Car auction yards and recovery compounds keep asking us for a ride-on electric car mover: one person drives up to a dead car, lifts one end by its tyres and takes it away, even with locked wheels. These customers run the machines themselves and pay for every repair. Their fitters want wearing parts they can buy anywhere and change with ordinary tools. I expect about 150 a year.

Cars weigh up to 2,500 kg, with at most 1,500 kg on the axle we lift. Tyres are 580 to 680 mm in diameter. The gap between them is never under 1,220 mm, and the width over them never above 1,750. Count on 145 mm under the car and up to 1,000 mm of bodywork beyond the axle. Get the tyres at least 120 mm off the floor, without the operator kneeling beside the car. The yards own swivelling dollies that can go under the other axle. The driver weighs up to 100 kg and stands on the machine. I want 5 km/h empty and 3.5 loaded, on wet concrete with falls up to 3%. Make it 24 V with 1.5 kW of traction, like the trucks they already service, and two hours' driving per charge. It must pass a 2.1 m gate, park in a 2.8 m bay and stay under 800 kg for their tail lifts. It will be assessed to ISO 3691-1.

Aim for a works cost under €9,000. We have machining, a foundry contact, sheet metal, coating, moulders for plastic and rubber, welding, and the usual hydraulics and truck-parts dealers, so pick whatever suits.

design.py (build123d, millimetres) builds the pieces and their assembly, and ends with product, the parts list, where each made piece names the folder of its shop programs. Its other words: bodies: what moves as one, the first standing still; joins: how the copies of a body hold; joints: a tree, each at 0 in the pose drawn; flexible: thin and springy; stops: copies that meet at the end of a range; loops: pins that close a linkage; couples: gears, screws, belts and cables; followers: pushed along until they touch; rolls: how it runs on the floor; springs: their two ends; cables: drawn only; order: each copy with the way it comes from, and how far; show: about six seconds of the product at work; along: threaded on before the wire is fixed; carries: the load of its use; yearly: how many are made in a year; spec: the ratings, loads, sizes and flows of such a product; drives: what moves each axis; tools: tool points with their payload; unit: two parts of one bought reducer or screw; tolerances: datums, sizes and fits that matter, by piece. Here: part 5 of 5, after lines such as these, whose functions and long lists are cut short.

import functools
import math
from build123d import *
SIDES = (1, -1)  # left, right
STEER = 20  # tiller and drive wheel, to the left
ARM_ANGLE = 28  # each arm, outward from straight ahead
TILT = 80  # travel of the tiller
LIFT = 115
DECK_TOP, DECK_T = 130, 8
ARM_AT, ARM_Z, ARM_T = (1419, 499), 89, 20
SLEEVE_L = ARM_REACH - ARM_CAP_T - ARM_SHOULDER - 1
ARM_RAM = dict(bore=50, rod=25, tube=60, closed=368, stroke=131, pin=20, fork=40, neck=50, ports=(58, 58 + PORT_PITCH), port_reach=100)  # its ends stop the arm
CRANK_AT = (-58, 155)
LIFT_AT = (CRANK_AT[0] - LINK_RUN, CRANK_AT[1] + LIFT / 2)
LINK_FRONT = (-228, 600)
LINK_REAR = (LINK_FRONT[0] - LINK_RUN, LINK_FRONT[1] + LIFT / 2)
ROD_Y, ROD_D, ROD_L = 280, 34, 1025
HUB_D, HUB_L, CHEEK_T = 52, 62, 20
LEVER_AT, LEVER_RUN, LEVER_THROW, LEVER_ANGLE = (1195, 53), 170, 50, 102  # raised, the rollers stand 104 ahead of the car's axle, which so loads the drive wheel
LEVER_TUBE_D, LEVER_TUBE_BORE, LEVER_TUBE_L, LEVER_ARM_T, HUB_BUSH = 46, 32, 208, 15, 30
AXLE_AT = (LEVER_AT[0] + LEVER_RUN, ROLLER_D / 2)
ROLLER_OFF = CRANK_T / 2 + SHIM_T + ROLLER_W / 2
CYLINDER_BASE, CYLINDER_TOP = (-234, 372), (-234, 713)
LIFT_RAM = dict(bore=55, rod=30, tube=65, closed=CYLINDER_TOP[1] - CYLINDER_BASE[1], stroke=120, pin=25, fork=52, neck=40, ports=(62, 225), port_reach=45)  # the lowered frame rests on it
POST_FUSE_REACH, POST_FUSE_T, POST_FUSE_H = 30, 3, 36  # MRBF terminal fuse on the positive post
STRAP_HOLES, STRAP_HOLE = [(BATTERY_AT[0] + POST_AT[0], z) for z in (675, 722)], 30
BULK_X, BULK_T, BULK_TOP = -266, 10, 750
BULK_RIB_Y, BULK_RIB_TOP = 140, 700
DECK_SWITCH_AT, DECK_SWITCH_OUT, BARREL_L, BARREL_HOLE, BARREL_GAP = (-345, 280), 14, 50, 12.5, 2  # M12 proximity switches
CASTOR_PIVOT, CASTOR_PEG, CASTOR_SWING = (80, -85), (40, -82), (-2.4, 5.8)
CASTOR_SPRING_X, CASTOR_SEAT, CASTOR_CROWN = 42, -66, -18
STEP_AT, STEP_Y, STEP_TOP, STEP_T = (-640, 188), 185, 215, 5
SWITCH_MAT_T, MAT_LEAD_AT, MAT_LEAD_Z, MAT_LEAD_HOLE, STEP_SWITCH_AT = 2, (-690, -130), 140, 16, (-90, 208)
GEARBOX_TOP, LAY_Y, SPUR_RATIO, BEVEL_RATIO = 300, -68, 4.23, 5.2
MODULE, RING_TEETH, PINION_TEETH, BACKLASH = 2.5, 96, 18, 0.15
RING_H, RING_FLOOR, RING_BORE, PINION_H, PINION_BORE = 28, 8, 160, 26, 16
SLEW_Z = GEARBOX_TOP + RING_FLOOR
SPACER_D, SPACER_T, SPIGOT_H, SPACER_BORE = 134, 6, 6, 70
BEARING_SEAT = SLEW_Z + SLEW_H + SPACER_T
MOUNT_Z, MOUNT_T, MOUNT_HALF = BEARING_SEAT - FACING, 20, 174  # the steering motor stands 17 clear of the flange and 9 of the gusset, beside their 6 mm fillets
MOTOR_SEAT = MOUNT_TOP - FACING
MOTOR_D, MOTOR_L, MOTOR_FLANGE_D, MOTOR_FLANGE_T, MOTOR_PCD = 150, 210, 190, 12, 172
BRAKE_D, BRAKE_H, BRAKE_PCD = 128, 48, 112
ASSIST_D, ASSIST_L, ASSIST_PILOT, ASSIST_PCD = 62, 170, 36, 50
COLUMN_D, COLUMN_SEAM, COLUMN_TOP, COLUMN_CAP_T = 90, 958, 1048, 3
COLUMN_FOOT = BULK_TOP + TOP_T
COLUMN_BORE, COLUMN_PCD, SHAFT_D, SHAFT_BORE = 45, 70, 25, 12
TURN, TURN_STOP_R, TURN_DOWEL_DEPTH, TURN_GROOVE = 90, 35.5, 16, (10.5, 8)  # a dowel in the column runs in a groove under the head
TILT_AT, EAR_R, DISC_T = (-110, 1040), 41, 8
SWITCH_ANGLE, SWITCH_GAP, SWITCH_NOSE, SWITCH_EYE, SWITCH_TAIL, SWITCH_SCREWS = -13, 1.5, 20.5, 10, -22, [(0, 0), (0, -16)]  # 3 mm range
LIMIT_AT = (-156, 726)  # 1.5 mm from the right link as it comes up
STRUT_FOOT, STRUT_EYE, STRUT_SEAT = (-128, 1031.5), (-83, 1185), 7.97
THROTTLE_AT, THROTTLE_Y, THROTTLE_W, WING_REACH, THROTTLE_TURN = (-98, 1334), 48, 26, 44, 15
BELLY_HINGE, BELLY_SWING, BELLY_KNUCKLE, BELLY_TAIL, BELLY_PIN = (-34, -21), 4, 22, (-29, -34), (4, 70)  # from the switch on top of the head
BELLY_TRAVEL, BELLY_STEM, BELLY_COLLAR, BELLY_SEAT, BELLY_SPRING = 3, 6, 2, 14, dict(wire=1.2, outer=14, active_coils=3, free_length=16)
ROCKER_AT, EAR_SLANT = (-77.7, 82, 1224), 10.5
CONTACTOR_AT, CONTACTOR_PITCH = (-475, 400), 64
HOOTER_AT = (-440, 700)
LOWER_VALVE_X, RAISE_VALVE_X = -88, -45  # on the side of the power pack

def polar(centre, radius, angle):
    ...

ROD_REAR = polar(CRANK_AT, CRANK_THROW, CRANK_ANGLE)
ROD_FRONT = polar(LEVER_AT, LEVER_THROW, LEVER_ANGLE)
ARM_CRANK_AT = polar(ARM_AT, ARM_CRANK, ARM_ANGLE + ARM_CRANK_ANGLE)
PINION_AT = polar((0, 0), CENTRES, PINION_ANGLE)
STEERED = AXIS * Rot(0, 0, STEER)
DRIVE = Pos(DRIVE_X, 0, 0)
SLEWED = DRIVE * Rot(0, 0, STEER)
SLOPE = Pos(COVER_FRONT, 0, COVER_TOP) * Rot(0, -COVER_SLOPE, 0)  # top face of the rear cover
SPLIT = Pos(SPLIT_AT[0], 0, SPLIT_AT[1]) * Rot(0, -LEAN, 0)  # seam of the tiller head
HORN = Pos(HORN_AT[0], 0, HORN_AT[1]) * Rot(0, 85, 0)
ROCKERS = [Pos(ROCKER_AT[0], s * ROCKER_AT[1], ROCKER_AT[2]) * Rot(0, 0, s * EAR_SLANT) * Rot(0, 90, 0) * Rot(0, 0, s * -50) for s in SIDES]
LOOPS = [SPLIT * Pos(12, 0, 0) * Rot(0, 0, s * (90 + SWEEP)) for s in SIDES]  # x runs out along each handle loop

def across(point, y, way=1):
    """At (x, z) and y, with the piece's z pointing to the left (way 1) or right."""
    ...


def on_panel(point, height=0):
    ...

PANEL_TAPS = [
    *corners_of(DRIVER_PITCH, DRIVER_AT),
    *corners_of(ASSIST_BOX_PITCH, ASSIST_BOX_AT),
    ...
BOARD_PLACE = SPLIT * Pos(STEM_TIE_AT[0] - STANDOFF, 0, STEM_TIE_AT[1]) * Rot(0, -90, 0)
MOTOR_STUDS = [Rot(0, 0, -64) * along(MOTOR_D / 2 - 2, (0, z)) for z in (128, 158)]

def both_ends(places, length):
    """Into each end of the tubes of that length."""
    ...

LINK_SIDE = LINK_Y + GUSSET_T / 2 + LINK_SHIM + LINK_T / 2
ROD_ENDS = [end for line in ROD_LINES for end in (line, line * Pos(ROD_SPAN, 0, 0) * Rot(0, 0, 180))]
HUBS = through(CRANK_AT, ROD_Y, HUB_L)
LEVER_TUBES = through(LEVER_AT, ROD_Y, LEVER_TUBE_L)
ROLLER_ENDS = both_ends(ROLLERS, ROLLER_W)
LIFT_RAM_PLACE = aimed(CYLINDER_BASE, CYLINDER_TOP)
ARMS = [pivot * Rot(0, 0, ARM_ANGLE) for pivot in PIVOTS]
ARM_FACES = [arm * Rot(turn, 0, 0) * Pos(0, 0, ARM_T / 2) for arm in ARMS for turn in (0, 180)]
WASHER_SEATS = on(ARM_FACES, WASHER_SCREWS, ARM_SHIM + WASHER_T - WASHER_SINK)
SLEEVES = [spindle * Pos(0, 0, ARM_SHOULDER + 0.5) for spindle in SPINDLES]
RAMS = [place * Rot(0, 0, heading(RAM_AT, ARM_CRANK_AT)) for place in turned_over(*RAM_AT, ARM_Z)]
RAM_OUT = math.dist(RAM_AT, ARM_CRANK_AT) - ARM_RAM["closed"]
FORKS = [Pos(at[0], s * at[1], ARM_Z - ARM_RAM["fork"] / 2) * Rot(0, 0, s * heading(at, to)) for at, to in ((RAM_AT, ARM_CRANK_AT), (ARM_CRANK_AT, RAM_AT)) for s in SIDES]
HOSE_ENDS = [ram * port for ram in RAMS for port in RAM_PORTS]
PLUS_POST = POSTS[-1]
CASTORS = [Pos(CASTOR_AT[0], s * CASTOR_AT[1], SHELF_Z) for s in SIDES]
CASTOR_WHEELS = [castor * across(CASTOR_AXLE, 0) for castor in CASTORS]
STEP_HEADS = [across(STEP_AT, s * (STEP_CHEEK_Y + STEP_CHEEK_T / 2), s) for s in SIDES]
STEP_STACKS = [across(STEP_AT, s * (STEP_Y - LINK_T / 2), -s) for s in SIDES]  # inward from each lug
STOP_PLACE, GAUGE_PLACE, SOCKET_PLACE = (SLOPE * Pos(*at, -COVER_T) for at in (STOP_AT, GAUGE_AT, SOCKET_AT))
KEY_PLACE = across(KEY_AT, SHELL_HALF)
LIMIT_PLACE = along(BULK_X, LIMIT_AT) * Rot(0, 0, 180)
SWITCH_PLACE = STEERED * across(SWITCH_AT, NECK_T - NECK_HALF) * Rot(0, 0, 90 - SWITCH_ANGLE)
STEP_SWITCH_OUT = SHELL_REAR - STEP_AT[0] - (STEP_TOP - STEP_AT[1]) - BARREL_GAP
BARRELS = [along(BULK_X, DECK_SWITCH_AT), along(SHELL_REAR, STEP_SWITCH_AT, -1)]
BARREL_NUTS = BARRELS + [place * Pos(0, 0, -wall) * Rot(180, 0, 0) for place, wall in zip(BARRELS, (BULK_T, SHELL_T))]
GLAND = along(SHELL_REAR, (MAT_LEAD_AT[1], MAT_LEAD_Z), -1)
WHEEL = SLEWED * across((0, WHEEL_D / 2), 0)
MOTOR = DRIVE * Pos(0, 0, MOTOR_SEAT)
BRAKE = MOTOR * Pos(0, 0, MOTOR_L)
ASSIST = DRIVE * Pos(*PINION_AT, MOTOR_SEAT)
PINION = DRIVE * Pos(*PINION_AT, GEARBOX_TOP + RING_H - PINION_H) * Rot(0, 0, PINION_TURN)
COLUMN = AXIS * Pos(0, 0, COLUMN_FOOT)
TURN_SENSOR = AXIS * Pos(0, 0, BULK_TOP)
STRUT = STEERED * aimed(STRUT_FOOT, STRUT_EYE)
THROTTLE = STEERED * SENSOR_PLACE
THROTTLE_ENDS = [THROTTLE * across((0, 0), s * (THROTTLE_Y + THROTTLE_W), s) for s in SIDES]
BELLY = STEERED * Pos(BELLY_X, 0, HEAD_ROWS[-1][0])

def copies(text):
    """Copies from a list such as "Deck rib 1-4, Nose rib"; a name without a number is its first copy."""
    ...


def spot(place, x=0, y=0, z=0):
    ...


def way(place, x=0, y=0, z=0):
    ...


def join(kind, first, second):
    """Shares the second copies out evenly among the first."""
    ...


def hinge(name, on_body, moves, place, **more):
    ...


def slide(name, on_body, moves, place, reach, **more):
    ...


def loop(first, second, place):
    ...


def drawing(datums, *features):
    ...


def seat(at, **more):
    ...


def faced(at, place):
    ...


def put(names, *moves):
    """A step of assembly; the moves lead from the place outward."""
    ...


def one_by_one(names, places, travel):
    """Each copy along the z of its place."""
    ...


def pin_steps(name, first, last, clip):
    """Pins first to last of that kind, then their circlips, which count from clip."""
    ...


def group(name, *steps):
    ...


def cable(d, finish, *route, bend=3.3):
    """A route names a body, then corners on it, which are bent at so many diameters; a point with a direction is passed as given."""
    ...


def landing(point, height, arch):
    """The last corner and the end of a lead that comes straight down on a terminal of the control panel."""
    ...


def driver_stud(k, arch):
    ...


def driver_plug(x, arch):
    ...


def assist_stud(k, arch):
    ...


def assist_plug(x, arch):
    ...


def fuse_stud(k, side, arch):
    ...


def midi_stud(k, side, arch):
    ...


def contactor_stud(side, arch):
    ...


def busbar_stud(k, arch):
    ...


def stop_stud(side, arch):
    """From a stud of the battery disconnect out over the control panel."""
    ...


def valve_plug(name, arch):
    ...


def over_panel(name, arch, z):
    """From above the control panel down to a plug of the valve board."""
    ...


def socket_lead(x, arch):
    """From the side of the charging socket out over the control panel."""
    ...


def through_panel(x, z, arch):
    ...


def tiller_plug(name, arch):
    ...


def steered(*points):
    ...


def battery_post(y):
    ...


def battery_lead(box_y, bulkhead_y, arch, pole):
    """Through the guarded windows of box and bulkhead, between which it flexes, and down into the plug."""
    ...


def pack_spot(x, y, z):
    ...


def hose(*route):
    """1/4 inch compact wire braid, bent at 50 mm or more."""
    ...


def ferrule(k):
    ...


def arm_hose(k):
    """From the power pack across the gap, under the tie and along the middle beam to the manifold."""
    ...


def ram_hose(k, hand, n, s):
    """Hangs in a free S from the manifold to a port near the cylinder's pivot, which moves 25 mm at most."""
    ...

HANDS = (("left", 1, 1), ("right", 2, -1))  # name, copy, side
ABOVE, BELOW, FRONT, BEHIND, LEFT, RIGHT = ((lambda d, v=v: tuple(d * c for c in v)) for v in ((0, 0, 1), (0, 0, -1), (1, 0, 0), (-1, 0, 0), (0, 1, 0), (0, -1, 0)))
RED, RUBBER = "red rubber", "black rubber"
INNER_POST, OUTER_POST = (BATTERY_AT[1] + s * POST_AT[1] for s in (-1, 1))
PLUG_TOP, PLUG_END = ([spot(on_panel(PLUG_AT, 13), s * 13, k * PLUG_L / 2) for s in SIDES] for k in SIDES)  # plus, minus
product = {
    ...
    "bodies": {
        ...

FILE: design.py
        **{
            f"{hand} {body}": copies(names)
            for hand, n, _ in HANDS
            for two, four in [(f"{2 * n - 1}-{2 * n}", f"{4 * n - 3}-{4 * n}")]
            for body, names in {
                "castor fork": f"Castor fork {n}, Castor spring {n}",
                "castor arm": f"Castor arm {n}",
                "castor wheel": f"Castor hub {n}, Castor tyre {n}",
                "link": f"Upper link {n}, Link bush {n}, Link bush {n + 2}",
                "rod": f"Push rod {n}, Clevis {two}, Rod stud {two}, Rod nut {two}, Rod nut {2 * n + 3}-{2 * n + 4}, Clevis pin {n}, Clevis pin {n + 2}, Circlip D20 {n}, Circlip D20 {n + 2}",
                "lever": f"Lever tube {n}, Lever crank {n}, Lever arm {two}, Hub bush {2 * n + 3}-{2 * n + 4}, Rod bush {n + 2}, Roller axle {n}, Circlip D20 {n + 4}, Roller bearing inner {four}, Roller shim {four}",
                "outer roller": f"Roller core {2 * n - 1}, Roller tyre {2 * n - 1}, Roller bearing outer {4 * n - 3}-{4 * n - 2}",
                "inner roller": f"Roller core {2 * n}, Roller tyre {2 * n}, Roller bearing outer {4 * n - 1}-{4 * n}",
                "arm": f"Arm plate {n}, Arm spindle {n}, Arm cap {n}, Arm screw {n}, Arm bush {n}, Rod bush {n + 6}, Arm shim {two}, Thrust washer {two}, Washer screw with thread lock {four}",
                "sleeve": f"Arm sleeve {n}, Sleeve bush {two}",
                "ram barrel": f"Arm cylinder barrel {n}, Hose end {two}, Ram pin {n}, Pin keeper {n}, Keeper screw with thread lock {two}",
                "ram piston": f"Arm cylinder rod {n}, Ram pin {n + 2}, Pin keeper {n + 2}, Keeper screw with thread lock {2 * n + 3}-{2 * n + 4}",
            }.items()
        },
    },
    "joins": [
        # MIG fillet welds throughout, with a 5 mm leg round the lever tubes and crank hubs; the two halves of the shell are butt welded.
        # Screws in metal that have no lock nut go in with medium thread lock. Wrapped bushes are drawn as pressed in, without their oversize.
        *join("weld", "Bulkhead", "Left shell, Right shell, Lift lug 1-4, Torsion tube, Bulkhead rib 1-2, Cylinder lug, Top gusset 1-2, Top plate, Side stay 1-4, Castor shelf 1-2"),
        *join("weld", "Torsion tube", "Lift lug 1, Lift lug 3, Bulkhead rib 1-2, Cylinder lug"),
        *join("weld", "Left shell", "Right shell, Side stay 1, Side stay 3, Castor shelf 1, Step lug 1"),
        *join("weld", "Right shell", "Side stay 2, Side stay 4, Castor shelf 2, Step lug 2"),
        *join("weld", "Top plate", "Top gusset 1-2, Console"),
        *join("weld", "Castor shelf 1-2", "Step lug 1-2"),
        *join("weld", "Step tread", "Step rim, Step cheek 1-2"),
        *join("weld", "Mount plate", "Mount flange, Mount gusset 1-2"),
        *join("weld", "Mount flange", "Mount gusset 1-2"),
        *join("weld", "Column head", "Neck plate 1-2"),
        *join("weld", "Tiller foot", "Foot back, Foot top, Tiller cam"),
        *join("weld", "Foot top", "Strut lug, Stem cheek 1-2"),
        *join("weld", "Stem cheek 1-2", "Handle loop 1, Stem tie, Handle loop 2, Stem tie"),
        *join("weld", "Front wall", "Battery tray, Lift web, Crank cheek 1-4, Root rib 1-4, Finger guard 1-2, Side beam 1-2, Middle beam, Beam lip 1-2"),
        *join("weld", "Battery tray", "Box back, Crank cheek 1-4, Root rib 1-4"),
        *join("weld", "Box back", "Lift web, Crank cheek 1-4, Root rib 1-4, Link lug 1-2, Lid bracket 1-2, Deck flag"),
        *join("weld", "Deck plate", "Wing bar, Wing cap 1-2, Deck side 1-2, Deck rib 1-4, Cross plate, Lug wall 1-2, Manifold pad, Nose rib, Arm lug 1-2, Side beam 1-2, Middle beam"),
        *join("weld", "Wing bar", "Bar web 1-6, Side beam 1-2, Middle beam, Wing cap 1-2, Tray gusset 1-2, Deck side 1-2, Deck rib 1-4"),
        *join("weld", "Cross plate", "Deck rib 1-4, Nose rib, Arm lug 1-4, Ram lug 1-2"),
        *join("weld", "Deck rib 2, Deck rib 4", "Lug wall 1, Arm lug 1, Arm lug 3, Lug wall 2, Arm lug 2, Arm lug 4"),
        *join("weld", "Lug wall 1-2", "Deck side 1, Arm lug 1, Arm lug 3, Deck side 2, Arm lug 2, Arm lug 4"),
        *join("weld", "Nose rib", "Ram lug 1-2"),
        *join("weld", "Deck side 1-2", "Arm lug 1, Arm lug 3, Arm lug 2, Arm lug 4"),
        *join("weld", "Left tray, Right tray", "Deck plate, Deck side 1, Tray gusset 1, Deck plate, Deck side 2, Tray gusset 2"),
        *join("weld", "Bell crank 1-2", "Crank hub 1, Crank tie, Crank hub 2, Crank tie"),
        *join("weld", "Lever tube 1-2", "Lever crank 1, Lever arm 1-2, Lever crank 2, Lever arm 3-4"),
        *join("weld", "Arm plate 1-2", "Arm spindle 1-2"),
        *join("press", "Arm sleeve 1-2", "Sleeve bush 1-4"),
        *join("press", "Arm plate 1-2", "Arm bush 1-2"),
        *join("press", "Crank hub 1-2, Lever tube 1-2", "Hub bush 1-8"),
        *join("press", "Bell crank 1-2, Cylinder lug, Lift web", "Lift bush 1-4"),
        *join("press", "Bell crank 1-2, Lever crank 1-2, Ram lug 1-2, Arm plate 1-2", "Rod bush 1-8"),
        *join("press", "Upper link 1-2, Upper link 1-2, Step lug 1-2", "Link bush 1-6"),
        *join("press", "Neck plate 1-2", "Tilt bush 1-2"),
        *join("press", "Strut dowel", "Neck plate 1-2"),
        *join("press", "Roller core 1-4", "Roller bearing outer 1-8"),
        *join("press", "Column", "Column bearing outer 1-2"),
        *join("press", "Column", "Stop dowel"),
        *join("press", "Steering shaft", "Column head"),
        *join("press", "Mount flange", "Mount dowel 1-2"),
        *join("press", "Lid bracket 1-2", "Lid peg 1-2"),
        *join("press", "Head back", "Belly pin"),
        *join("snap", "Head housing", "Horn button, Rocker switch 1-2"),
        *join("rests", "Battery tray", "Battery 1-2"),  # between the walls, and pressed down by the clamps
        *join("rests", "Battery lid", "Battery tray, Lid bracket 1-2"),
        *join("glue", "Rider switch", "Step tread, Step mat"),  # by elastic adhesive
        *join("glue", "Steering shaft", "Tiller sensor ring"),
        *join("glue", "Left shell", "Slot guard"),
        *join("glue", "Right shell", "Corner cap"),
    ],
    "joints": [
        hinge("steer", "chassis", "steering", DRIVE * Pos(0, 0, SLEW_Z), range=[-TURN - STEER, TURN - STEER]),  # just beyond, the gearbox's post meets the mount plate
        hinge("steering pinion", "chassis", "pinion", PINION),
        hinge("drive wheel", "steering", "drive wheel", WHEEL),
        hinge("layshaft", "steering", "layshaft", SLEWED * Pos(0, LAY_Y, 260)),
        hinge("traction rotor", "chassis", "rotor", MOTOR),
        hinge("tiller turn", "chassis", "tiller neck", COLUMN, range=[-TURN - STEER, TURN - STEER], holds_by="hand"),  # the steering motor follows its angle
        hinge("tilt", "tiller neck", "tiller", STEERED * across(TILT_AT, 0, -1), range=[0, TILT], holds_by="hand"),  # let go, the gas spring raises it to its upper stop
        hinge("strut swing", "tiller neck", "strut tube", STRUT),
        slide("strut", "strut tube", "strut rod", STRUT, [-25, 0]),
        hinge("throttle", "tiller", "throttle", THROTTLE * across((0, 0), 0), range=[-THROTTLE_TURN, THROTTLE_TURN], holds_by=copies("Throttle sensor, Throttle rotor")),
        hinge("belly button", "tiller", "belly button", BELLY * across(BELLY_HINGE, 0), range=[0, BELLY_SWING]),
        slide("belly plunger", "tiller", "belly plunger", BELLY * Rot(0, 90, 0), [0, BELLY_TRAVEL]),
        hinge("platform", "chassis", "platform", across(STEP_AT, 0), range=[0, 90], holds_by=copies("Friction washer, Step lug")),
        hinge("lift barrel", "chassis", "lift barrel", LIFT_RAM_PLACE),
        slide("lift", "lift barrel", "lift piston", LIFT_RAM_PLACE, [0, LIFT]),
        hinge("lift lever", "chassis", "lift lever", across(LIFT_AT, 0)),
        hinge("deck", "lift lever", "deck", across(CRANK_AT, 0)),

        *[
            joint
            for hand, n, s in HANDS
            for joint in (
                hinge(f"{hand} castor swivel", "chassis", f"{hand} castor fork", CASTORS[n - 1]),
                hinge(f"{hand} castor arm", f"{hand} castor fork", f"{hand} castor arm", CASTORS[n - 1] * across(CASTOR_PIVOT, 0), range=list(CASTOR_SWING)),  # it drops to its lower stop over a hollow
                hinge(f"{hand} castor wheel", f"{hand} castor arm", f"{hand} castor wheel", CASTOR_WHEELS[n - 1]),
                hinge(f"{hand} link", "chassis", f"{hand} link", across(LINK_REAR, s * LINK_SIDE)),
                hinge(f"{hand} rod", "lift lever", f"{hand} rod", across(ROD_REAR, s * ROD_Y)),
                hinge(f"{hand} lever", "deck", f"{hand} lever", across(LEVER_AT, s * ROD_Y)),
                hinge(f"{hand} outer roller", f"{hand} lever", f"{hand} outer roller", across(AXLE_AT, s * (ROD_Y + ROLLER_OFF))),
                hinge(f"{hand} inner roller", f"{hand} lever", f"{hand} inner roller", across(AXLE_AT, s * (ROD_Y - ROLLER_OFF))),
                hinge(f"{hand} arm", "deck", f"{hand} arm", ARMS[n - 1], range=[-ARM_ANGLE, 90 - ARM_ANGLE]),
                hinge(f"{hand} sleeve", f"{hand} arm", f"{hand} sleeve", SLEEVES[n - 1]),
                hinge(f"{hand} ram swing", "deck", f"{hand} ram barrel", RAMS[n - 1]),
                slide(f"{hand} ram", f"{hand} ram barrel", f"{hand} ram piston", RAMS[n - 1], [round(end - RAM_OUT, 2) for end in (0, ARM_RAM["stroke"])]),
            )
        ],
    ],
    "loops": [
        loop("strut rod", "tiller", STEERED * across(STRUT_EYE, 0)),
        loop("lift piston", "deck", across(CYLINDER_TOP, 0)),
        *[loop(f"{hand} link", "deck", across(LINK_FRONT, s * LINK_SIDE)) for hand, _, s in HANDS],
        *[loop(f"{hand} rod", f"{hand} lever", across(ROD_FRONT, s * ROD_Y)) for hand, _, s in HANDS],
        *[loop(f"{hand} ram piston", f"{hand} arm", Pos(ARM_CRANK_AT[0], s * ARM_CRANK_AT[1], ARM_Z)) for hand, _, s in HANDS],
    ],
    "couples": [
        {"follows": "steering pinion", "drive": "steer", "ratio": -RING_TEETH / PINION_TEETH, "between": copies("Steering pinion, Steering gear")},
        {"follows": "layshaft", "drive": "drive wheel", "ratio": BEVEL_RATIO, "between": copies("Gearbox layshaft, Gearbox output"), "unit": True},
        # Steering adds its own turn to the rotor's, which stands on the chassis
        {"follows": "traction rotor", "drive": "layshaft", "ratio": -SPUR_RATIO, "between": copies("Gearbox input, Gearbox layshaft"), "unit": True},
    ],
    "followers": [{"joint": "belly plunger", "between": copies("Belly plunger, Belly button"), "toward": -1}],
    "springs": [
        {"copy": "Belly spring-1", "from": ["tiller", spot(BELLY, z=BELLY_COLLAR)], "to": ["belly button", spot(BELLY, z=BELLY_SEAT)]},
        *[
            {"copy": f"Castor spring-{n}", "from": [f"{hand} castor fork", spot(CASTORS[n - 1], CASTOR_SPRING_X, 0, CASTOR_CROWN)], "to": [f"{hand} castor arm", spot(CASTORS[n - 1], CASTOR_SPRING_X, 0, CASTOR_SEAT)]}
            for hand, n, _ in HANDS
        ],
    ],
    "stops": [
        {"joint": "tilt", "at": 0, "between": copies("Tiller foot, Neck plate")},
        {"joint": "tilt", "at": TILT, "between": copies("Foot back, Neck plate")},
        *[{"joint": "tiller turn", "at": s * TURN - STEER, "between": copies("Column head, Stop dowel")} for s in SIDES],
        *[{"joint": "belly button", "at": angle, "between": copies("Belly button, Head back")} for angle in (0, BELLY_SWING)],
        *[{"joint": f"{hand} castor arm", "at": angle, "between": copies(f"Castor arm {n}, Castor fork {n}")} for hand, n, _ in HANDS for angle in CASTOR_SWING],
        {"joint": "platform", "at": 0, "between": copies("Step cheek, Left shell")},
        {"joint": "platform", "at": 90, "between": copies("Step tread, Step lug")},
    ],
    "rolls": {
        "along": [1, 0, 0],
        "wheels": [
            ["drive wheel", "Drive tyre-1"],
            *[[f"{hand} castor wheel", f"Castor tyre-{n}"] for hand, n, _ in HANDS],
            *[[f"{hand} {row} roller", f"Roller tyre-{2 * n - k}"] for hand, n, _ in HANDS for row, k in (("outer", 1), ("inner", 0))],
        ],
        "driven_by": "drive wheel",
    },
    # At 160 bar an arm's cylinder gives 1000 N m straight ahead, 3000 to 3100 N m from 45 to 70 degrees and 2800 N m closed; a rolling tyre asks 900 N m, a locked one 1650.
    # The lift asks 23 kN with 1500 kg on the deck and 35 kN with 2500 kg, friction included.
    # Steering is by wire. With the deck raised the controller holds the truck to 4 km/h, and with the platform folded to 5 km/h, or 2.5 km/h toward the operator.
    # The rollers do not swivel: for curves the car's other axle stands on wheel dollies, which are sold apart
    "drives": [
        {"joint": "drive wheel", "by": copies("Traction stator, Traction rotor"), "rated": 100, "peak": 320, "speed": 828, "brake": True, "with": "steer"},
        {"joint": "steer", "by": copies("Steering motor case, Steering motor shaft"), "rated": 95, "peak": 190, "speed": 60},
        {"joint": "lift", "by": copies("Lift cylinder barrel, Lift cylinder rod"), "rated": 38000, "peak": 38000, "speed": 42, "brake": True},
        *[{"joint": f"{hand} arm", "by": copies(f"Arm cylinder barrel {n}, Arm cylinder rod {n}"), "rated": 1000, "peak": 3100, "speed": 17, "brake": True} for hand, n, _ in HANDS],
    ],
    # The rating is the car's mass, of which about 1500 kg rests on trays and arms; all of it is put on the deck
    "tools": [{"on": "Deck plate-1", "at": [1205, 0, DECK_TOP], "payload_kg": 2500}],
    # Power rail: two 12 V 210 Ah batteries in series, 24 V, by a 175 A fuse on the positive post, the battery plug and the stop button's 250 A disconnect to the main contactor.
    #   Behind the contactor, one 150 A fuse feeds the traction controller (250 A peak; 25 mm2 to the traction motor, thin leads to its brake,
    #   1 A, and encoder), the other the pump motor (110 A, 25 mm2) through the contactor on the power pack, and a 40 A fuse the steering
    #   controller (6 mm2 to the steering motor, leads to its encoder and to the tiller's angle sensor; on a fault it stops the truck).
    #   Ahead of the contactor, a 40 A fuse guards the charging socket (30 A, 6 mm2), whose pilot contact blocks travel.
    #   All returns meet on the negative busbar, two lugs to a stud at most.
    # Control rail: 24 V, 6 A, by a 7.5 A fuse and 1 mm2 to the valve board, then through its fuse, the key switch and the stop button's
    #   auxiliary contact. It feeds the controllers' logic and the main contactor's coil, so key or stop cuts all motors, sets the brake and shuts the valves.
    #   The valve board switches the pump contactor (0.6 A), the raising, lowering and two arm valves (0.8 A each) and the hooter (1.5 A), and feeds the gauge.
    #   It drops pump and raising valve at the lift limit switch, and opens the arms only while the deck switch sees the deck down and the controller reports its brake set.
    #   It passes on to the traction controller the throttle, the tiller, deck, platform and rider switches and both contacts of the belly switch. The truck
    #   travels only with the platform stood on or folded, and stops if the two belly contacts agree, as they do after a broken lead.
    # Sensor rail: 5 V, 20 mA, from the tiller board to the throttle sensor. The rockers and the horn button plug into that board.
    # Oil: 6 l/min, relieved at 160 bar. At rest the arm valves and the raising valve pass it freely back to the tank, so neither the pump's
    #   run-down nor a dead coil moves anything. The raising valve diverts it through a check valve to the foot of the lift cylinder, whose
    #   other port breathes; the lowering valve lets it back through a throttle. Either arm valve diverts it through the manifold
    #   and the lock valve on each arm's cylinder to one end of both cylinders, and opens the other end to the tank.
    # Cable ties, lugs and the hose ends at the manifold and the lift cylinder are not drawn
    "cables": [
        cable(9, RUBBER, "deck", (*battery_post(INNER_POST), 0, -0.55, 0.83), (STRAP_HOLES[0][0], 0, STRAP_HOLES[0][1], 0, -1, 0), (*battery_post(-INNER_POST), 0, -0.55, -0.83)),
        cable(9, RED, "deck", (*spot(PLUS_POST, -4, POST_FUSE_REACH, POST_FUSE_H - 12), -1, 0, 0), *battery_lead(-312, -342, 700, 0)),
        cable(9, RUBBER, "deck", battery_post(OUTER_POST), (STRAP_HOLES[1][0], OUTER_POST, STRAP_HOLES[1][1]), (STRAP_HOLES[1][0], -30, STRAP_HOLES[1][1], 0, -1, 0), (-125, -190, 665, 0, -1, -0.3), *battery_lead(-262, -305, 728, 1)),
        cable(9, RED, *stop_stud(1, 158), (-318, -378, 545), (*PLUG_END[0][:2], 545), PLUG_END[0]),
        cable(9, RED, *stop_stud(-1, 140), (-380, -360, 700), *contactor_stud(1, 135)),
        cable(9, RED, *fuse_stud(1, -1, 66)[::-1], *fuse_stud(0, -1, 66)),
        cable(9, RED, *contactor_stud(-1, 112)[::-1], *fuse_stud(1, -1, 112)),
        cable(9, RED, *fuse_stud(0, 1, 105)[::-1], *driver_stud(0, 105)),
        cable(9, RUBBER, PLUG_END[1], (*PLUG_END[1][:2], 548), (-375, -360, 520), *busbar_stud(2, 140)),
        cable(9, RUBBER, *busbar_stud(3, 92)[::-1], *driver_stud(1, 92)),
        cable(9, RED, spot(MOTOR * MOTOR_STUDS[0], z=24), *through_panel(-328, 485, 120), *driver_stud(3, 120)),
        cable(9, RUBBER, spot(MOTOR * MOTOR_STUDS[1], z=24), *through_panel(-328, 515, 152), *driver_stud(2, 152)),
        cable(9, RED, pack_spot(-47, -76, 135), (-290, 214, 595), (-290, 214, 533), (-290, -110, 533), *through_panel(-314, 503, 75), *fuse_stud(1, 1, 75)),
        cable(9, RUBBER, pack_spot(-47, -76, 165), (-290, 214, 625), (-290, 240, 547), (-290, -110, 547), *through_panel(-318, 528, 165), *busbar_stud(4, 165)),
        cable(5, RED, *contactor_stud(-1, 92)[::-1], *midi_stud(1, 1, 92)),
        cable(5, RED, *midi_stud(1, -1, 72)[::-1], *assist_stud(0, 72)),
        cable(5, RUBBER, *busbar_stud(0, 92)[::-1], (-425, -312, 450), *assist_stud(1, 92)),
        *[cable(5, finish, spot(ASSIST, 0, y, ASSIST_L), spot(ASSIST, 0, y, 205 + y), (-303, -100, 562 + y), *through_panel(-341, 520 + y, 62 + y), *assist_stud(k, 70 + y)) for finish, k, y in ((RED, 2, -6), (RUBBER, 3, 6))],
        cable(4, RUBBER, spot(ASSIST, -12, 0, ASSIST_L), spot(ASSIST, -12, 0, 222), (-303, -100, 579), *through_panel(-346, 500, 60), *assist_plug(20, 60)),
        cable(4, RUBBER, spot(BRAKE, *polar((0, 0), BRAKE_D / 2, -55), 28), (-330, -100, 595), *through_panel(-340, 472, 85), (-310, -305, 300), *driver_plug(24, 85)),
        cable(4, RUBBER, spot(MOTOR, *polar((0, 0), MOTOR_D / 2, -55), 195), (-330, -100, 552), *through_panel(-326, 466, 92), (-300, -312, 290), *driver_plug(12, 92)),
        cable(3, RUBBER, spot(on_panel(CONTACTOR_AT, 20), -22), spot(on_panel(CONTACTOR_AT, 20), -36), spot(on_panel((-511, 234), 78)), *driver_plug(-24, 78)),
        cable(6, RUBBER, *valve_plug("controller", 112)[::-1], (-440, -350, 450), *driver_plug(-8, 112)),
        cable(4, RUBBER, *driver_plug(-16, 84)[::-1], (-512, -304, 330), (-512, -304, 470), *assist_plug(-16, 84)),
        cable(5, RED, *contactor_stud(1, 90)[::-1], *midi_stud(0, -1, 90)),
        cable(5, RED, *midi_stud(0, -1, 54)[::-1], *midi_stud(2, 1, 54)),
        cable(2.5, RED, *midi_stud(2, -1, 98)[::-1], *valve_plug("supply", 98)),
        cable(5, RED, *socket_lead(8, 132), (-290, -352, 700), (-290, -352, 470), *midi_stud(0, 1, 132)),
        cable(5, RUBBER, *socket_lead(0, 150), *busbar_stud(1, 150)),
        cable(3, RUBBER, *socket_lead(-8, 140), (-440, -360, 420), *driver_plug(2, 132)),
        cable(4, RUBBER, spot(TURN_SENSOR, 26, 0, -12), spot(TURN_SENSOR, 70, 0, -12), (-314, -100, 700), (-322, -130, 600), *through_panel(-322, 534, 105), *assist_plug(2, 105)),
        cable(2.5, RUBBER, *busbar_stud(0, 118)[::-1], (-500, -338, 480), *valve_plug("supply", 118)),
        cable(4, RUBBER, *landing(HOOTER_AT, 30, 48)[::-1], *valve_plug("hooter", 48)),
        cable(5, RUBBER, spot(STOP_PLACE, z=-45), spot(STOP_PLACE, z=-64), (-322, -175, 772), *over_panel("stop", 58, 772)),
        cable(4, RUBBER, spot(KEY_PLACE, z=-44), spot(KEY_PLACE, z=-75), (-292, 200, 782), (-292, -185, 782), *over_panel("key", 66, 782)),
        cable(4, RUBBER, spot(GAUGE_PLACE, z=-40), spot(GAUGE_PLACE, z=-62), (-286, 70, 768), (-286, -195, 768), *over_panel("gauge", 74, 764)),
        cable(4, RUBBER, spot(LIMIT_PLACE, 0, SWITCH_TAIL, 5), (BULK_X + 5, -115, LIMIT_AT[1]), (BULK_X + 5, -85, 680), (-310, -85, 660), (-310, -130, 560), *through_panel(-330, 536, 48), *valve_plug("limit", 48)),
        cable(4, RUBBER, *[spot(BARRELS[0], z=DECK_SWITCH_OUT - BARREL_L - run) for run in (0, 20)], (-305, -350, 450), *valve_plug("deck switch", 124)),
        cable(4, RUBBER, *[spot(BARRELS[1], z=STEP_SWITCH_OUT - BARREL_L - run) for run in (0, 16)], (-540, -250, 208), (-535, -262, 540), *valve_plug("platform switch", 55)),
        cable(4, RUBBER, "platform", (*MAT_LEAD_AT, STEP_TOP - STEP_T - 2, 0, 0, -1), (STEP_AT[0] - 22, MAT_LEAD_AT[1], STEP_AT[1] - 12, 1, 0, -1),
              "chassis", (*spot(GLAND, z=22), 1, 0, 0), spot(GLAND, z=-32), (-565, -140, 232), (-550, -245, 232), (-542, -255, 560), *valve_plug("rider", 40)),
        *[
            cable(4, RUBBER, end, (*end[:2], 745 + 5 * k), (-480 - 5 * k, 200, 755 + 5 * k), (-480 - 5 * k, -200, 755 + 5 * k), *over_panel(name, 45 + 5 * k, 755 + 5 * k))
            for k, (name, end) in enumerate((("pump", pack_spot(-88, -74, 180)), ("lower", pack_spot(LOWER_VALVE_X, 90, 17)), ("open", pack_spot(-173, 26, 88)), ("close", pack_spot(-173, -26, 88)), ("raise", pack_spot(RAISE_VALVE_X, 90, 17))))
        ],
        cable(5.5, RUBBER, "tiller", *tiller_plug("harness", 23)[::-1], *steered((-121, 8, 1176), (-95, 14, 1146), (-95, 14, 1090, 0, 0, -1)), "tiller neck", *steered((-66, 12, 1008, 1, -0.1, 0), (0, 1.6, 1027), (0, 1.6, 980, 0, 0, -1)),
              "chassis", (*spot(STEERED, 0, 1.6)[:2], 680, 0, 0, -1), (*spot(STEERED, 0, 1.6)[:2], 638), (-335, -110, 638), *through_panel(-343, 510, 82), *valve_plug("tiller", 82)),
        cable(3, RUBBER, "tiller neck", spot(SWITCH_PLACE, 0, SWITCH_TAIL, SWITCH_EYE), spot(SWITCH_PLACE, 0, SWITCH_TAIL - 10, SWITCH_EYE), *steered((0, -3.6, 1016), (0, -3.6, 980, 0, 0, -1)),
              "chassis", (*spot(STEERED, 0, -3.6)[:2], 680, 0, 0, -1), (*spot(STEERED, 0, -3.6)[:2], 646), (-328, -110, 646), *through_panel(-335, 528, 40), *valve_plug("tiller switch", 40)),
        cable(3.5, RUBBER, "tiller", spot(STEERED * HORN, 0, -8, -20), spot(STEERED * HORN, 0, -8, -58), *tiller_plug("horn", 14)),
        cable(2.5, RUBBER, "tiller", spot(THROTTLE, -13, 0, -8), spot(THROTTLE, -38, 0, -12), *tiller_plug("throttle", 18)),
        cable(2.5, RUBBER, "tiller", spot(BELLY, 0, 4, -24), spot(BELLY, 0, 4, -33), spot(BELLY, -4, 10, -60), *tiller_plug("belly", 14)),
        *[
            cable(3.5, RUBBER, "tiller", *steered((ROCKER_AT[0] - 18, s * (ROCKER_AT[1] - 4), ROCKER_AT[2]), (ROCKER_AT[0] - 24, s * 39, ROCKER_AT[2])), spot(STEERED * BOARD_PLACE, -4, s * 34, 13), *tiller_plug(f"{hand} rocker", 13))
            for hand, _, s in HANDS
        ],
        # Hydraulic hoses, 1/4 inch
        hose((*ferrule(0), 0, -1, 0), (ferrule(0)[0], BULK_RIB_Y, 450, 0, -1, -0.25), "lift barrel", (*spot(LIFT_RAM_PLACE, LIFT_RAM["ports"][0], 0, LIFT_RAM["port_reach"]), 0, -1, 0)),
        *[arm_hose(k) for k in range(2)],
        *[ram_hose(k, *side) for side in HANDS for k in range(2)],
        # Lanyard on the right handle
        cable(5, "#2b3fa8 fabric", "tiller", *steered((-106, -128, 1149), (-96, -126, 880), (-130, -142, 880), (-112, -150, 1166))),
    ],
    "order": group(
        "all",
        put("Bulkhead"),
        put("Torsion tube", FRONT(100)),
        put("Lift lug 1-4, Bulkhead rib 1-2, Cylinder lug, Side stay 1-4", FRONT(100)),
        put("Top gusset 1-2, Castor shelf 1-2", BEHIND(100)),
        put("Top plate", ABOVE(100)),
        put("Console", ABOVE(100)),
        put("Left shell", LEFT(450)),  # the lift lugs and top gussets are reamed in line before the shells close their axes
        put("Right shell", RIGHT(450)),
        put("Step lug 1-2", BEHIND(100)),
        put("Corner cap", FRONT(20)),
        put("Slot guard", RIGHT(20)),
        put("Bulkhead edge guard", FRONT(20)),
        put("Lift bush 3", LEFT(30)),
        put("Link bush 5", LEFT(20)),
        put("Link bush 6", RIGHT(20)),
        [put(f"Castor plate {n}, Castor fork {n}, Castor arm {n}, Castor spring {n}, Castor hub {n}, Castor tyre {n}", BELOW(200)) for n in (1, 2)],
        put("Castor screw with thread lock 1-8", BELOW(200)),
        group("steering shaft", put("Steering shaft"), put("Steering key", way(STEERED, x=60))),
        group("column head", put("Column head"), put("Neck plate 1-2", ABOVE(100)), one_by_one("Tilt bush 1-2", [STEERED * across((0, 0), 0, s) for s in SIDES], 20), put("@steering shaft", ABOVE(340))),
        group(
            "column",
            put("Column"),
            put("Column bearing inner 1, Column bearing outer 1", BELOW(30)),
            put("Column spacer", ABOVE(200)),
            put("Column bearing inner 2, Column bearing outer 2", ABOVE(30)),
            put("Stop dowel", ABOVE(30)),
            put("@column head", ABOVE(260)),
            put("Shaft lock nut", BELOW(50)),
            put("Tiller switch", way(STEERED, y=15), ABOVE(60)),
            put("Switch screw 3-4", way(STEERED, y=-30)),
            put("Column cap", ABOVE(30)),
            put("Cap screw with thread lock 1-2", ABOVE(30)),
        ),
        put("@column", ABOVE(250)),
        put("Column screw 1-4", BELOW(800)),
        put("Tiller sensor, Tiller sensor ring", BELOW(800)),
        put("Tiller sensor screw 1-2", BELOW(800)),
        group(
            "mount",
            put("Mount plate"),
            put("Mount flange", FRONT(30)),
            put("Mount gusset 1-2", ABOVE(130)),
            put("Mount dowel 1-2", FRONT(30)),
            put("Steering motor case, Steering motor shaft", ABOVE(200)),
            put("Steering motor screw 1-4", BELOW(80)),
            put("Steering pinion", BELOW(40)),
            put("Pinion washer", BELOW(20)),
            put("Pinion screw with thread lock", BELOW(30)),
        ),
        group(
            "drive unit",
            put("Gearbox case, Gearbox input, Gearbox layshaft, Gearbox output"),
            put("Drive wheel centre, Drive tyre", way(WHEEL, z=180)),
            put("Wheel screw 1-6", way(WHEEL, z=80)),
            put("Steering gear", ABOVE(80)),
            put("Steering bearing inner, Steering bearing outer", ABOVE(80)),
            put("Outer ring screw 1-12", ABOVE(100)),
            put("Bearing spacer", ABOVE(60)),
            put("@mount", ABOVE(100)),
            put("Inner ring screw 1-12", ABOVE(220)),
            put("Traction stator, Traction rotor", ABOVE(250)),
            put("Motor screw 1-4", ABOVE(260)),
            put("Brake body, Brake disc", ABOVE(40)),
            put("Brake screw 1-3", ABOVE(70)),
        ),
        put("@drive unit", BEHIND(13), BELOW(720)),
        put("Mount washer 1-4", FRONT(320)),
        put("Mount bolt 1-4", FRONT(320)),
        one_by_one("Deck switch, Platform switch", BARRELS, 60),
        one_by_one("Switch nut 1-4", BARREL_NUTS, 40),
        put("Cable gland", BEHIND(20)),
        put("Gland nut", FRONT(20)),
        put("Power pack", BEHIND(25), ABOVE(700)),
        put("Pack screw 1-4", FRONT(320)),
        put("Hose elbow 1-3", FRONT(320)),
        put("Lift limit switch", FRONT(320)),
        put("Switch screw 1-2", BEHIND(350)),
        [group(f"{hand} link", put(f"Upper link {n}"), put(f"Link bush {n}, Link bush {n + 2}", LEFT(20))) for hand, n, _ in HANDS],
        put("@left link, @right link", FRONT(460)),
        put("Link shim 1-2", BEHIND(60)),
        pin_steps("Link pin", 1, 2, 7),
        group(
            "control panel",
            put("Control panel"),
            put("Panel edge guard", RIGHT(15)),
            put("Traction controller, Steering controller, Main contactor, Fuse holder 1-2, Small fuse holder 1-2, Control fuse holder, Negative busbar, Battery plug, Hooter, Standoff 1-4", RIGHT(80)),
            put(f"Unit screw 1-{len(PANEL_TAPS)}", RIGHT(100)),
            put("Valve board", RIGHT(80)),
            put("Board screw 1-4", RIGHT(80)),
        ),
        put("@control panel", ABOVE(700)),
        put("Panel screw 1-3", FRONT(320)),
        put("Stop switch", way(SLOPE, z=-14), RIGHT(160)),
        put("Battery gauge, Charging socket", way(SLOPE, z=100)),
        put("Key switch", LEFT(60)),
        put("Panel nut 1", way(SLOPE, z=40)),
        put("Stop button", way(SLOPE, z=40)),
        put("Panel nut 2", RIGHT(50)),
        put("Gauge nut", way(SLOPE, z=-40)),
        put("Socket nut", way(SLOPE, z=-26), RIGHT(120)),
        put("Lift cylinder barrel, Lift cylinder rod", FRONT(320)),
        pin_steps("Lift pin", 3, 3, 3),
        group(
            "battery box",
            put("Front wall"),
            put("Battery tray", BEHIND(50)),
            put("Crank cheek 1-4", BELOW(250)),
            put("Root rib 1-4", BELOW(250)),
            put("Finger guard 1-2", FRONT(30)),
            put("Box back", BEHIND(50)),
            put("Lift web", ABOVE(250)),
            put("Link lug 1-2, Deck flag", BEHIND(50)),
            put("Lid bracket 1-2", ABOVE(30)),
        ),
        [group(f"{hand} rod", put(f"Push rod {n}"), *[[put(name, way(ROD_ENDS[k - 1], x=-120)) for name in (f"Rod stud {k}", f"Rod nut {k + 4}", f"Rod nut {k}", f"Clevis {k}")] for k in (2 * n - 1, 2 * n)]) for hand, n, _ in HANDS],
        [group(f"roller {k}", put(f"Roller core {k}, Roller tyre {k}"), [put(f"Roller bearing inner {j}, Roller bearing outer {j}", way(ROLLER_ENDS[j - 1], z=-30)) for j in (2 * k - 1, 2 * k)]) for k in range(1, 5)],
        [
            group(
                f"{hand} lever",
                put(f"Lever tube {n}"),
                put(f"Lever crank {n}", LEFT(130)),
                put(f"Lever arm {2 * n - 1}", RIGHT(40 * s)),
                put(f"Lever arm {2 * n}", LEFT(40 * s)),
                one_by_one(f"Hub bush {2 * n + 3}-{2 * n + 4}", both_ends([LEVER_TUBES[n - 1]], LEVER_TUBE_L), -40),
                put(f"Rod bush {n + 2}", LEFT(130)),
                put(f"@roller {2 * n - 1}, @roller {2 * n}", FRONT(100)),
                put(f"Roller shim {4 * n - 3}-{4 * n}", FRONT(100)),
                pin_steps("Roller axle", n, n, n + 4),
            )
            for hand, n, s in HANDS
        ],
        group(
            "lift lever",
            put("Crank tie"),
            [put(f"{name} {n}", LEFT(80 * s)) for name in ("Bell crank", "Crank hub") for _, n, s in HANDS],
            one_by_one("Hub bush 1-4", both_ends(HUBS, HUB_L), -40),
            [put(f"Lift bush {n}, Rod bush {n}", LEFT(60 * s)) for _, n, s in HANDS],
        ),
        [group(f"{hand} sleeve", put(f"Arm sleeve {n}"), one_by_one(f"Sleeve bush {2 * n - 1}-{2 * n}", both_ends([SLEEVES[n - 1]], SLEEVE_L), -50)) for hand, n, _ in HANDS],
        [
            group(
                f"{hand} arm",
                put(f"Arm plate {n}"),
                put(f"Arm spindle {n}", way(ARMS[n - 1], x=50)),
                put(f"Arm bush {n}, Rod bush {n + 6}", ABOVE(50)),
                *[one_by_one(f"{name} {2 * n - 1}-{2 * n}", ARM_FACES[2 * n - 2 : 2 * n], 30) for name in ("Arm shim", "Thrust washer")],
                one_by_one(f"Washer screw with thread lock {4 * n - 3}-{4 * n}", WASHER_SEATS[4 * n - 4 : 4 * n], 30),
                put(f"@{hand} sleeve", way(ARMS[n - 1], x=320)),
                put(f"Arm cap {n}", way(ARMS[n - 1], x=20)),
                put(f"Arm screw {n}", way(ARMS[n - 1], x=40)),
            )
            for hand, n, _ in HANDS
        ],
        group("wing bar", put("Wing bar"), put("Bar web 1-6", ABOVE(70))),
        group(  # the ribs are bored in line on this frame, before the deck's sides and the trays close their axis
            "deck frame",
            put("Deck plate"),
            put("Cross plate, Manifold pad", BELOW(100)),
            put("@wing bar", BELOW(100)),
            put("Wing cap 1-2, Deck rib 1-4, Nose rib", BELOW(120)),
            put("Lug wall 1-2, Ram lug 1-2", BELOW(100)),
            put("Arm lug 1-2", BELOW(100)),
            put("Arm lug 3-4", BELOW(100)),
        ),
        group(
            "lift frame",
            put("@deck frame"),
            put("Deck side 1-2, Tray gusset 1-2", BELOW(120)),
            put("Left tray, Right tray", FRONT(700)),
            put("Side beam 1-2, Middle beam", BEHIND(50)),
            put("@battery box", BEHIND(50)),
            put("Beam lip 1-2", FRONT(30)),
            put("Lid peg 1-2", ABOVE(30)),
            put("Lead grommet 1-2", LEFT(30)),
            put("Wall edge guard, Box edge guard", BEHIND(15)),
            put("Lift bush 4", LEFT(30)),
            put("Rod bush 5-6", BELOW(60)),
            put("Manifold", BELOW(120)),
            put("Manifold screw 1-2", BELOW(120)),
            put("@left rod, @right rod", BEHIND(1490)),
            put("@lift lever", BEHIND(250)),
            pin_steps("Crank pin", 1, 2, 1),
            pin_steps("Clevis pin", 1, 2, 1),
            put("@left lever, @right lever", BELOW(130)),
            pin_steps("Lever shaft", 1, 2, 3),
            [put(f"Clevis pin {n + 2}", LEFT(51 * s), FRONT(55), BELOW(130)) for _, n, s in HANDS],
            [put(f"Circlip D20 {n + 2}", RIGHT(8 * s), FRONT(55), BELOW(130)) for _, n, s in HANDS],
            [put(f"@{hand} arm", way(ARMS[n - 1], x=130), LEFT(120 * s)) for hand, n, s in HANDS],
            pin_steps("Arm pin", 1, 2, 5),
            [put(f"Arm cylinder barrel {n}, Arm cylinder rod {n}", FRONT(55), BELOW(120)) for n in (1, 2)],
            put("Ram pin 1-4", BELOW(60)),
            [put(f"Pin keeper {k}", way(fork, x=4), BELOW(60)) for k, fork in enumerate(FORKS, 1)],
            put("Keeper screw with thread lock 1-8", BELOW(60)),
            one_by_one("Hose end 1-4", HOSE_ENDS, 30),
        ),
        put("@lift frame", ABOVE(1100)),
        pin_steps("Lift pin", 1, 2, 1),
        pin_steps("Lift pin", 4, 4, 4),
        pin_steps("Link pin", 3, 4, 9),
        group(
            "head front",
            put("Head housing"),
            put("Throttle sensor, Throttle rotor", way(STEERED, x=-60)),
            put("Sensor screw 1-2", way(STEERED, x=-60)),
            put("Throttle shaft", way(STEERED, y=200)),
            one_by_one("Horn button, Rocker switch 1-2", [STEERED * place for place in (HORN, *ROCKERS)], 50),
        ),
        group("head back", put("Head back"), put("Belly switch, Belly plunger", ABOVE(40)), put("Belly nut", BELOW(25), way(STEERED, x=60))),
        group(
            "tiller",
            put("Tiller foot"),
            put("Tiller cam", way(STEERED, x=-110)),
            put("Foot back", way(STEERED, x=-50)),
            put("Foot top", ABOVE(30)),
            put("Strut lug, Stem cheek 1-2", ABOVE(30)),
            put("Stem tie", way(STEERED * SPLIT, x=40)),
            [put(f"Handle loop {n}", way(STEERED * LOOPS[n - 1], x=30)) for n in (1, 2)],
            put("Gas spring tube, Gas spring rod", way(STRUT, z=8), way(STRUT, x=190)),
            put("Strut screw", way(STEERED, y=60)),
            [put(names, way(STEERED * BOARD_PLACE, z=60)) for names in ("Standoff 5-8", "Tiller board", "Board screw 5-8")],
            put("@head front", way(STEERED * SPLIT, x=80)),
            put("@head back", way(STEERED, x=-80)),
            put("Back screw 1-4", way(STEERED * SPLIT, x=-70)),
            *[one_by_one(names, THROTTLE_ENDS, 140) for names in ("Left throttle, Right throttle", "Wing washer 1-2", "Wing screw 1-2")],
            put("Belly spring", ABOVE(40)),
            put("Belly button", ABOVE(40)),
            put("Belly pin", way(STEERED, y=80)),
        ),
        put("@tiller", ABOVE(100)),
        put("Strut spacer 1-2", BELOW(50), way(STEERED, x=-60)),
        put("Strut dowel", way(STEERED, y=100)),
        [put(f"Tiller disc {n}", way(STEERED, y=30 * s)) for _, n, s in HANDS],
        pin_steps("Tiller pin", 1, 1, 1),
        group("platform", put("Step tread"), put("Step cheek 1-2", BELOW(100)), put("Step rim", BELOW(100)), put("Rider switch", ABOVE(20)), put("Step mat", ABOVE(20))),
        put("@platform", BEHIND(100)),
        put("Friction washer 3-4", BELOW(90)),
        put("Step shim 1-2", BELOW(90)),
        one_by_one("Step screw 1-2", STEP_HEADS, 56),
        *[one_by_one(names, STEP_STACKS, 30) for names in ("Friction washer 1-2", "Step washer 1-2", "Disc spring 1-2", "Step nut 1-2", "Step nut 3-4")],
        put("Rear cover", ABOVE(25), BEHIND(800)),
        put("Cover washer 1-4", way(SLOPE, z=60)),
        put("Cover screw 1-4", way(SLOPE, z=60)),
        put("Battery 1-2", ABOVE(620)),
        put("Battery clamp 1-2", ABOVE(260)),
        [put(f"{name} {2 * n - 1}-{2 * n}", LEFT(30 * s), ABOVE(220)) for name in ("Clamp washer", "Clamp bolt with thread lock") for _, n, s in HANDS],
        put("Battery fuse", ABOVE(260)),
        put("Post nut 1-4", ABOVE(260)),
        put("Battery lid", ABOVE(100)),
    )["steps"],
    "show": [
        {"move": {"steer": -STEER, "tiller turn": -STEER, "tilt": 45, "left arm": -ARM_ANGLE, "right arm": -ARM_ANGLE}, "seconds": 1},
        {"move": {"drive wheel": 300, "throttle": 10}, "seconds": 1.2},
        {"move": {"left arm": 90 - ARM_ANGLE, "right arm": 90 - ARM_ANGLE, "throttle": 0}, "seconds": 1.3},
        {"move": {"lift": LIFT}, "seconds": 1.3},
        {"move": {"drive wheel": 0, "throttle": -10}, "seconds": 1.2},
        {"move": {"steer": -70, "tiller turn": -70, "throttle": 0}, "seconds": 0.8},
    ],
    "tolerances": {
        "Column": drawing([(COLUMN_PCD / 2, 0, 0), (0, 0, 7)], seat((0, 0, 7)), seat((0, 0, COLUMN_SEAM - COLUMN_FOOT - 7), position=0.04)),
        "Steering gear": drawing([(RING_BORE / 2 + 4, 0, 0), (0, 0, RING_FLOOR / 2)], seat((0, 0, RING_FLOOR / 2)), seat((0, 0, RING_H - 5), position=0.06)),
        "Mount plate": drawing(
            [(2 - SPACER_D / 2, 0, BEARING_SEAT), (0, 0, MOUNT_Z + 5)],
            seat((0, 0, MOUNT_Z + 5)),
            seat((*PINION_AT, MOUNT_Z + 5), position=0.08),
            faced((2 - SPACER_D / 2, 0, BEARING_SEAT), 0.02),
            faced((-MOTOR_D / 2, 0, MOTOR_SEAT), 0.05),
        ),
    },
    "carries": [{"on": copies("Step mat"), "newtons": 1000}, {"on": copies("Left tray, Right tray"), "newtons": 14700}, {"on": copies("Arm sleeve 1-2"), "newtons": 8000}],
    "spec": {"size": [None, 1850, 1400], "grams": 590000, "volts": 24, "watts": 1500, "run_hours": 2},
}
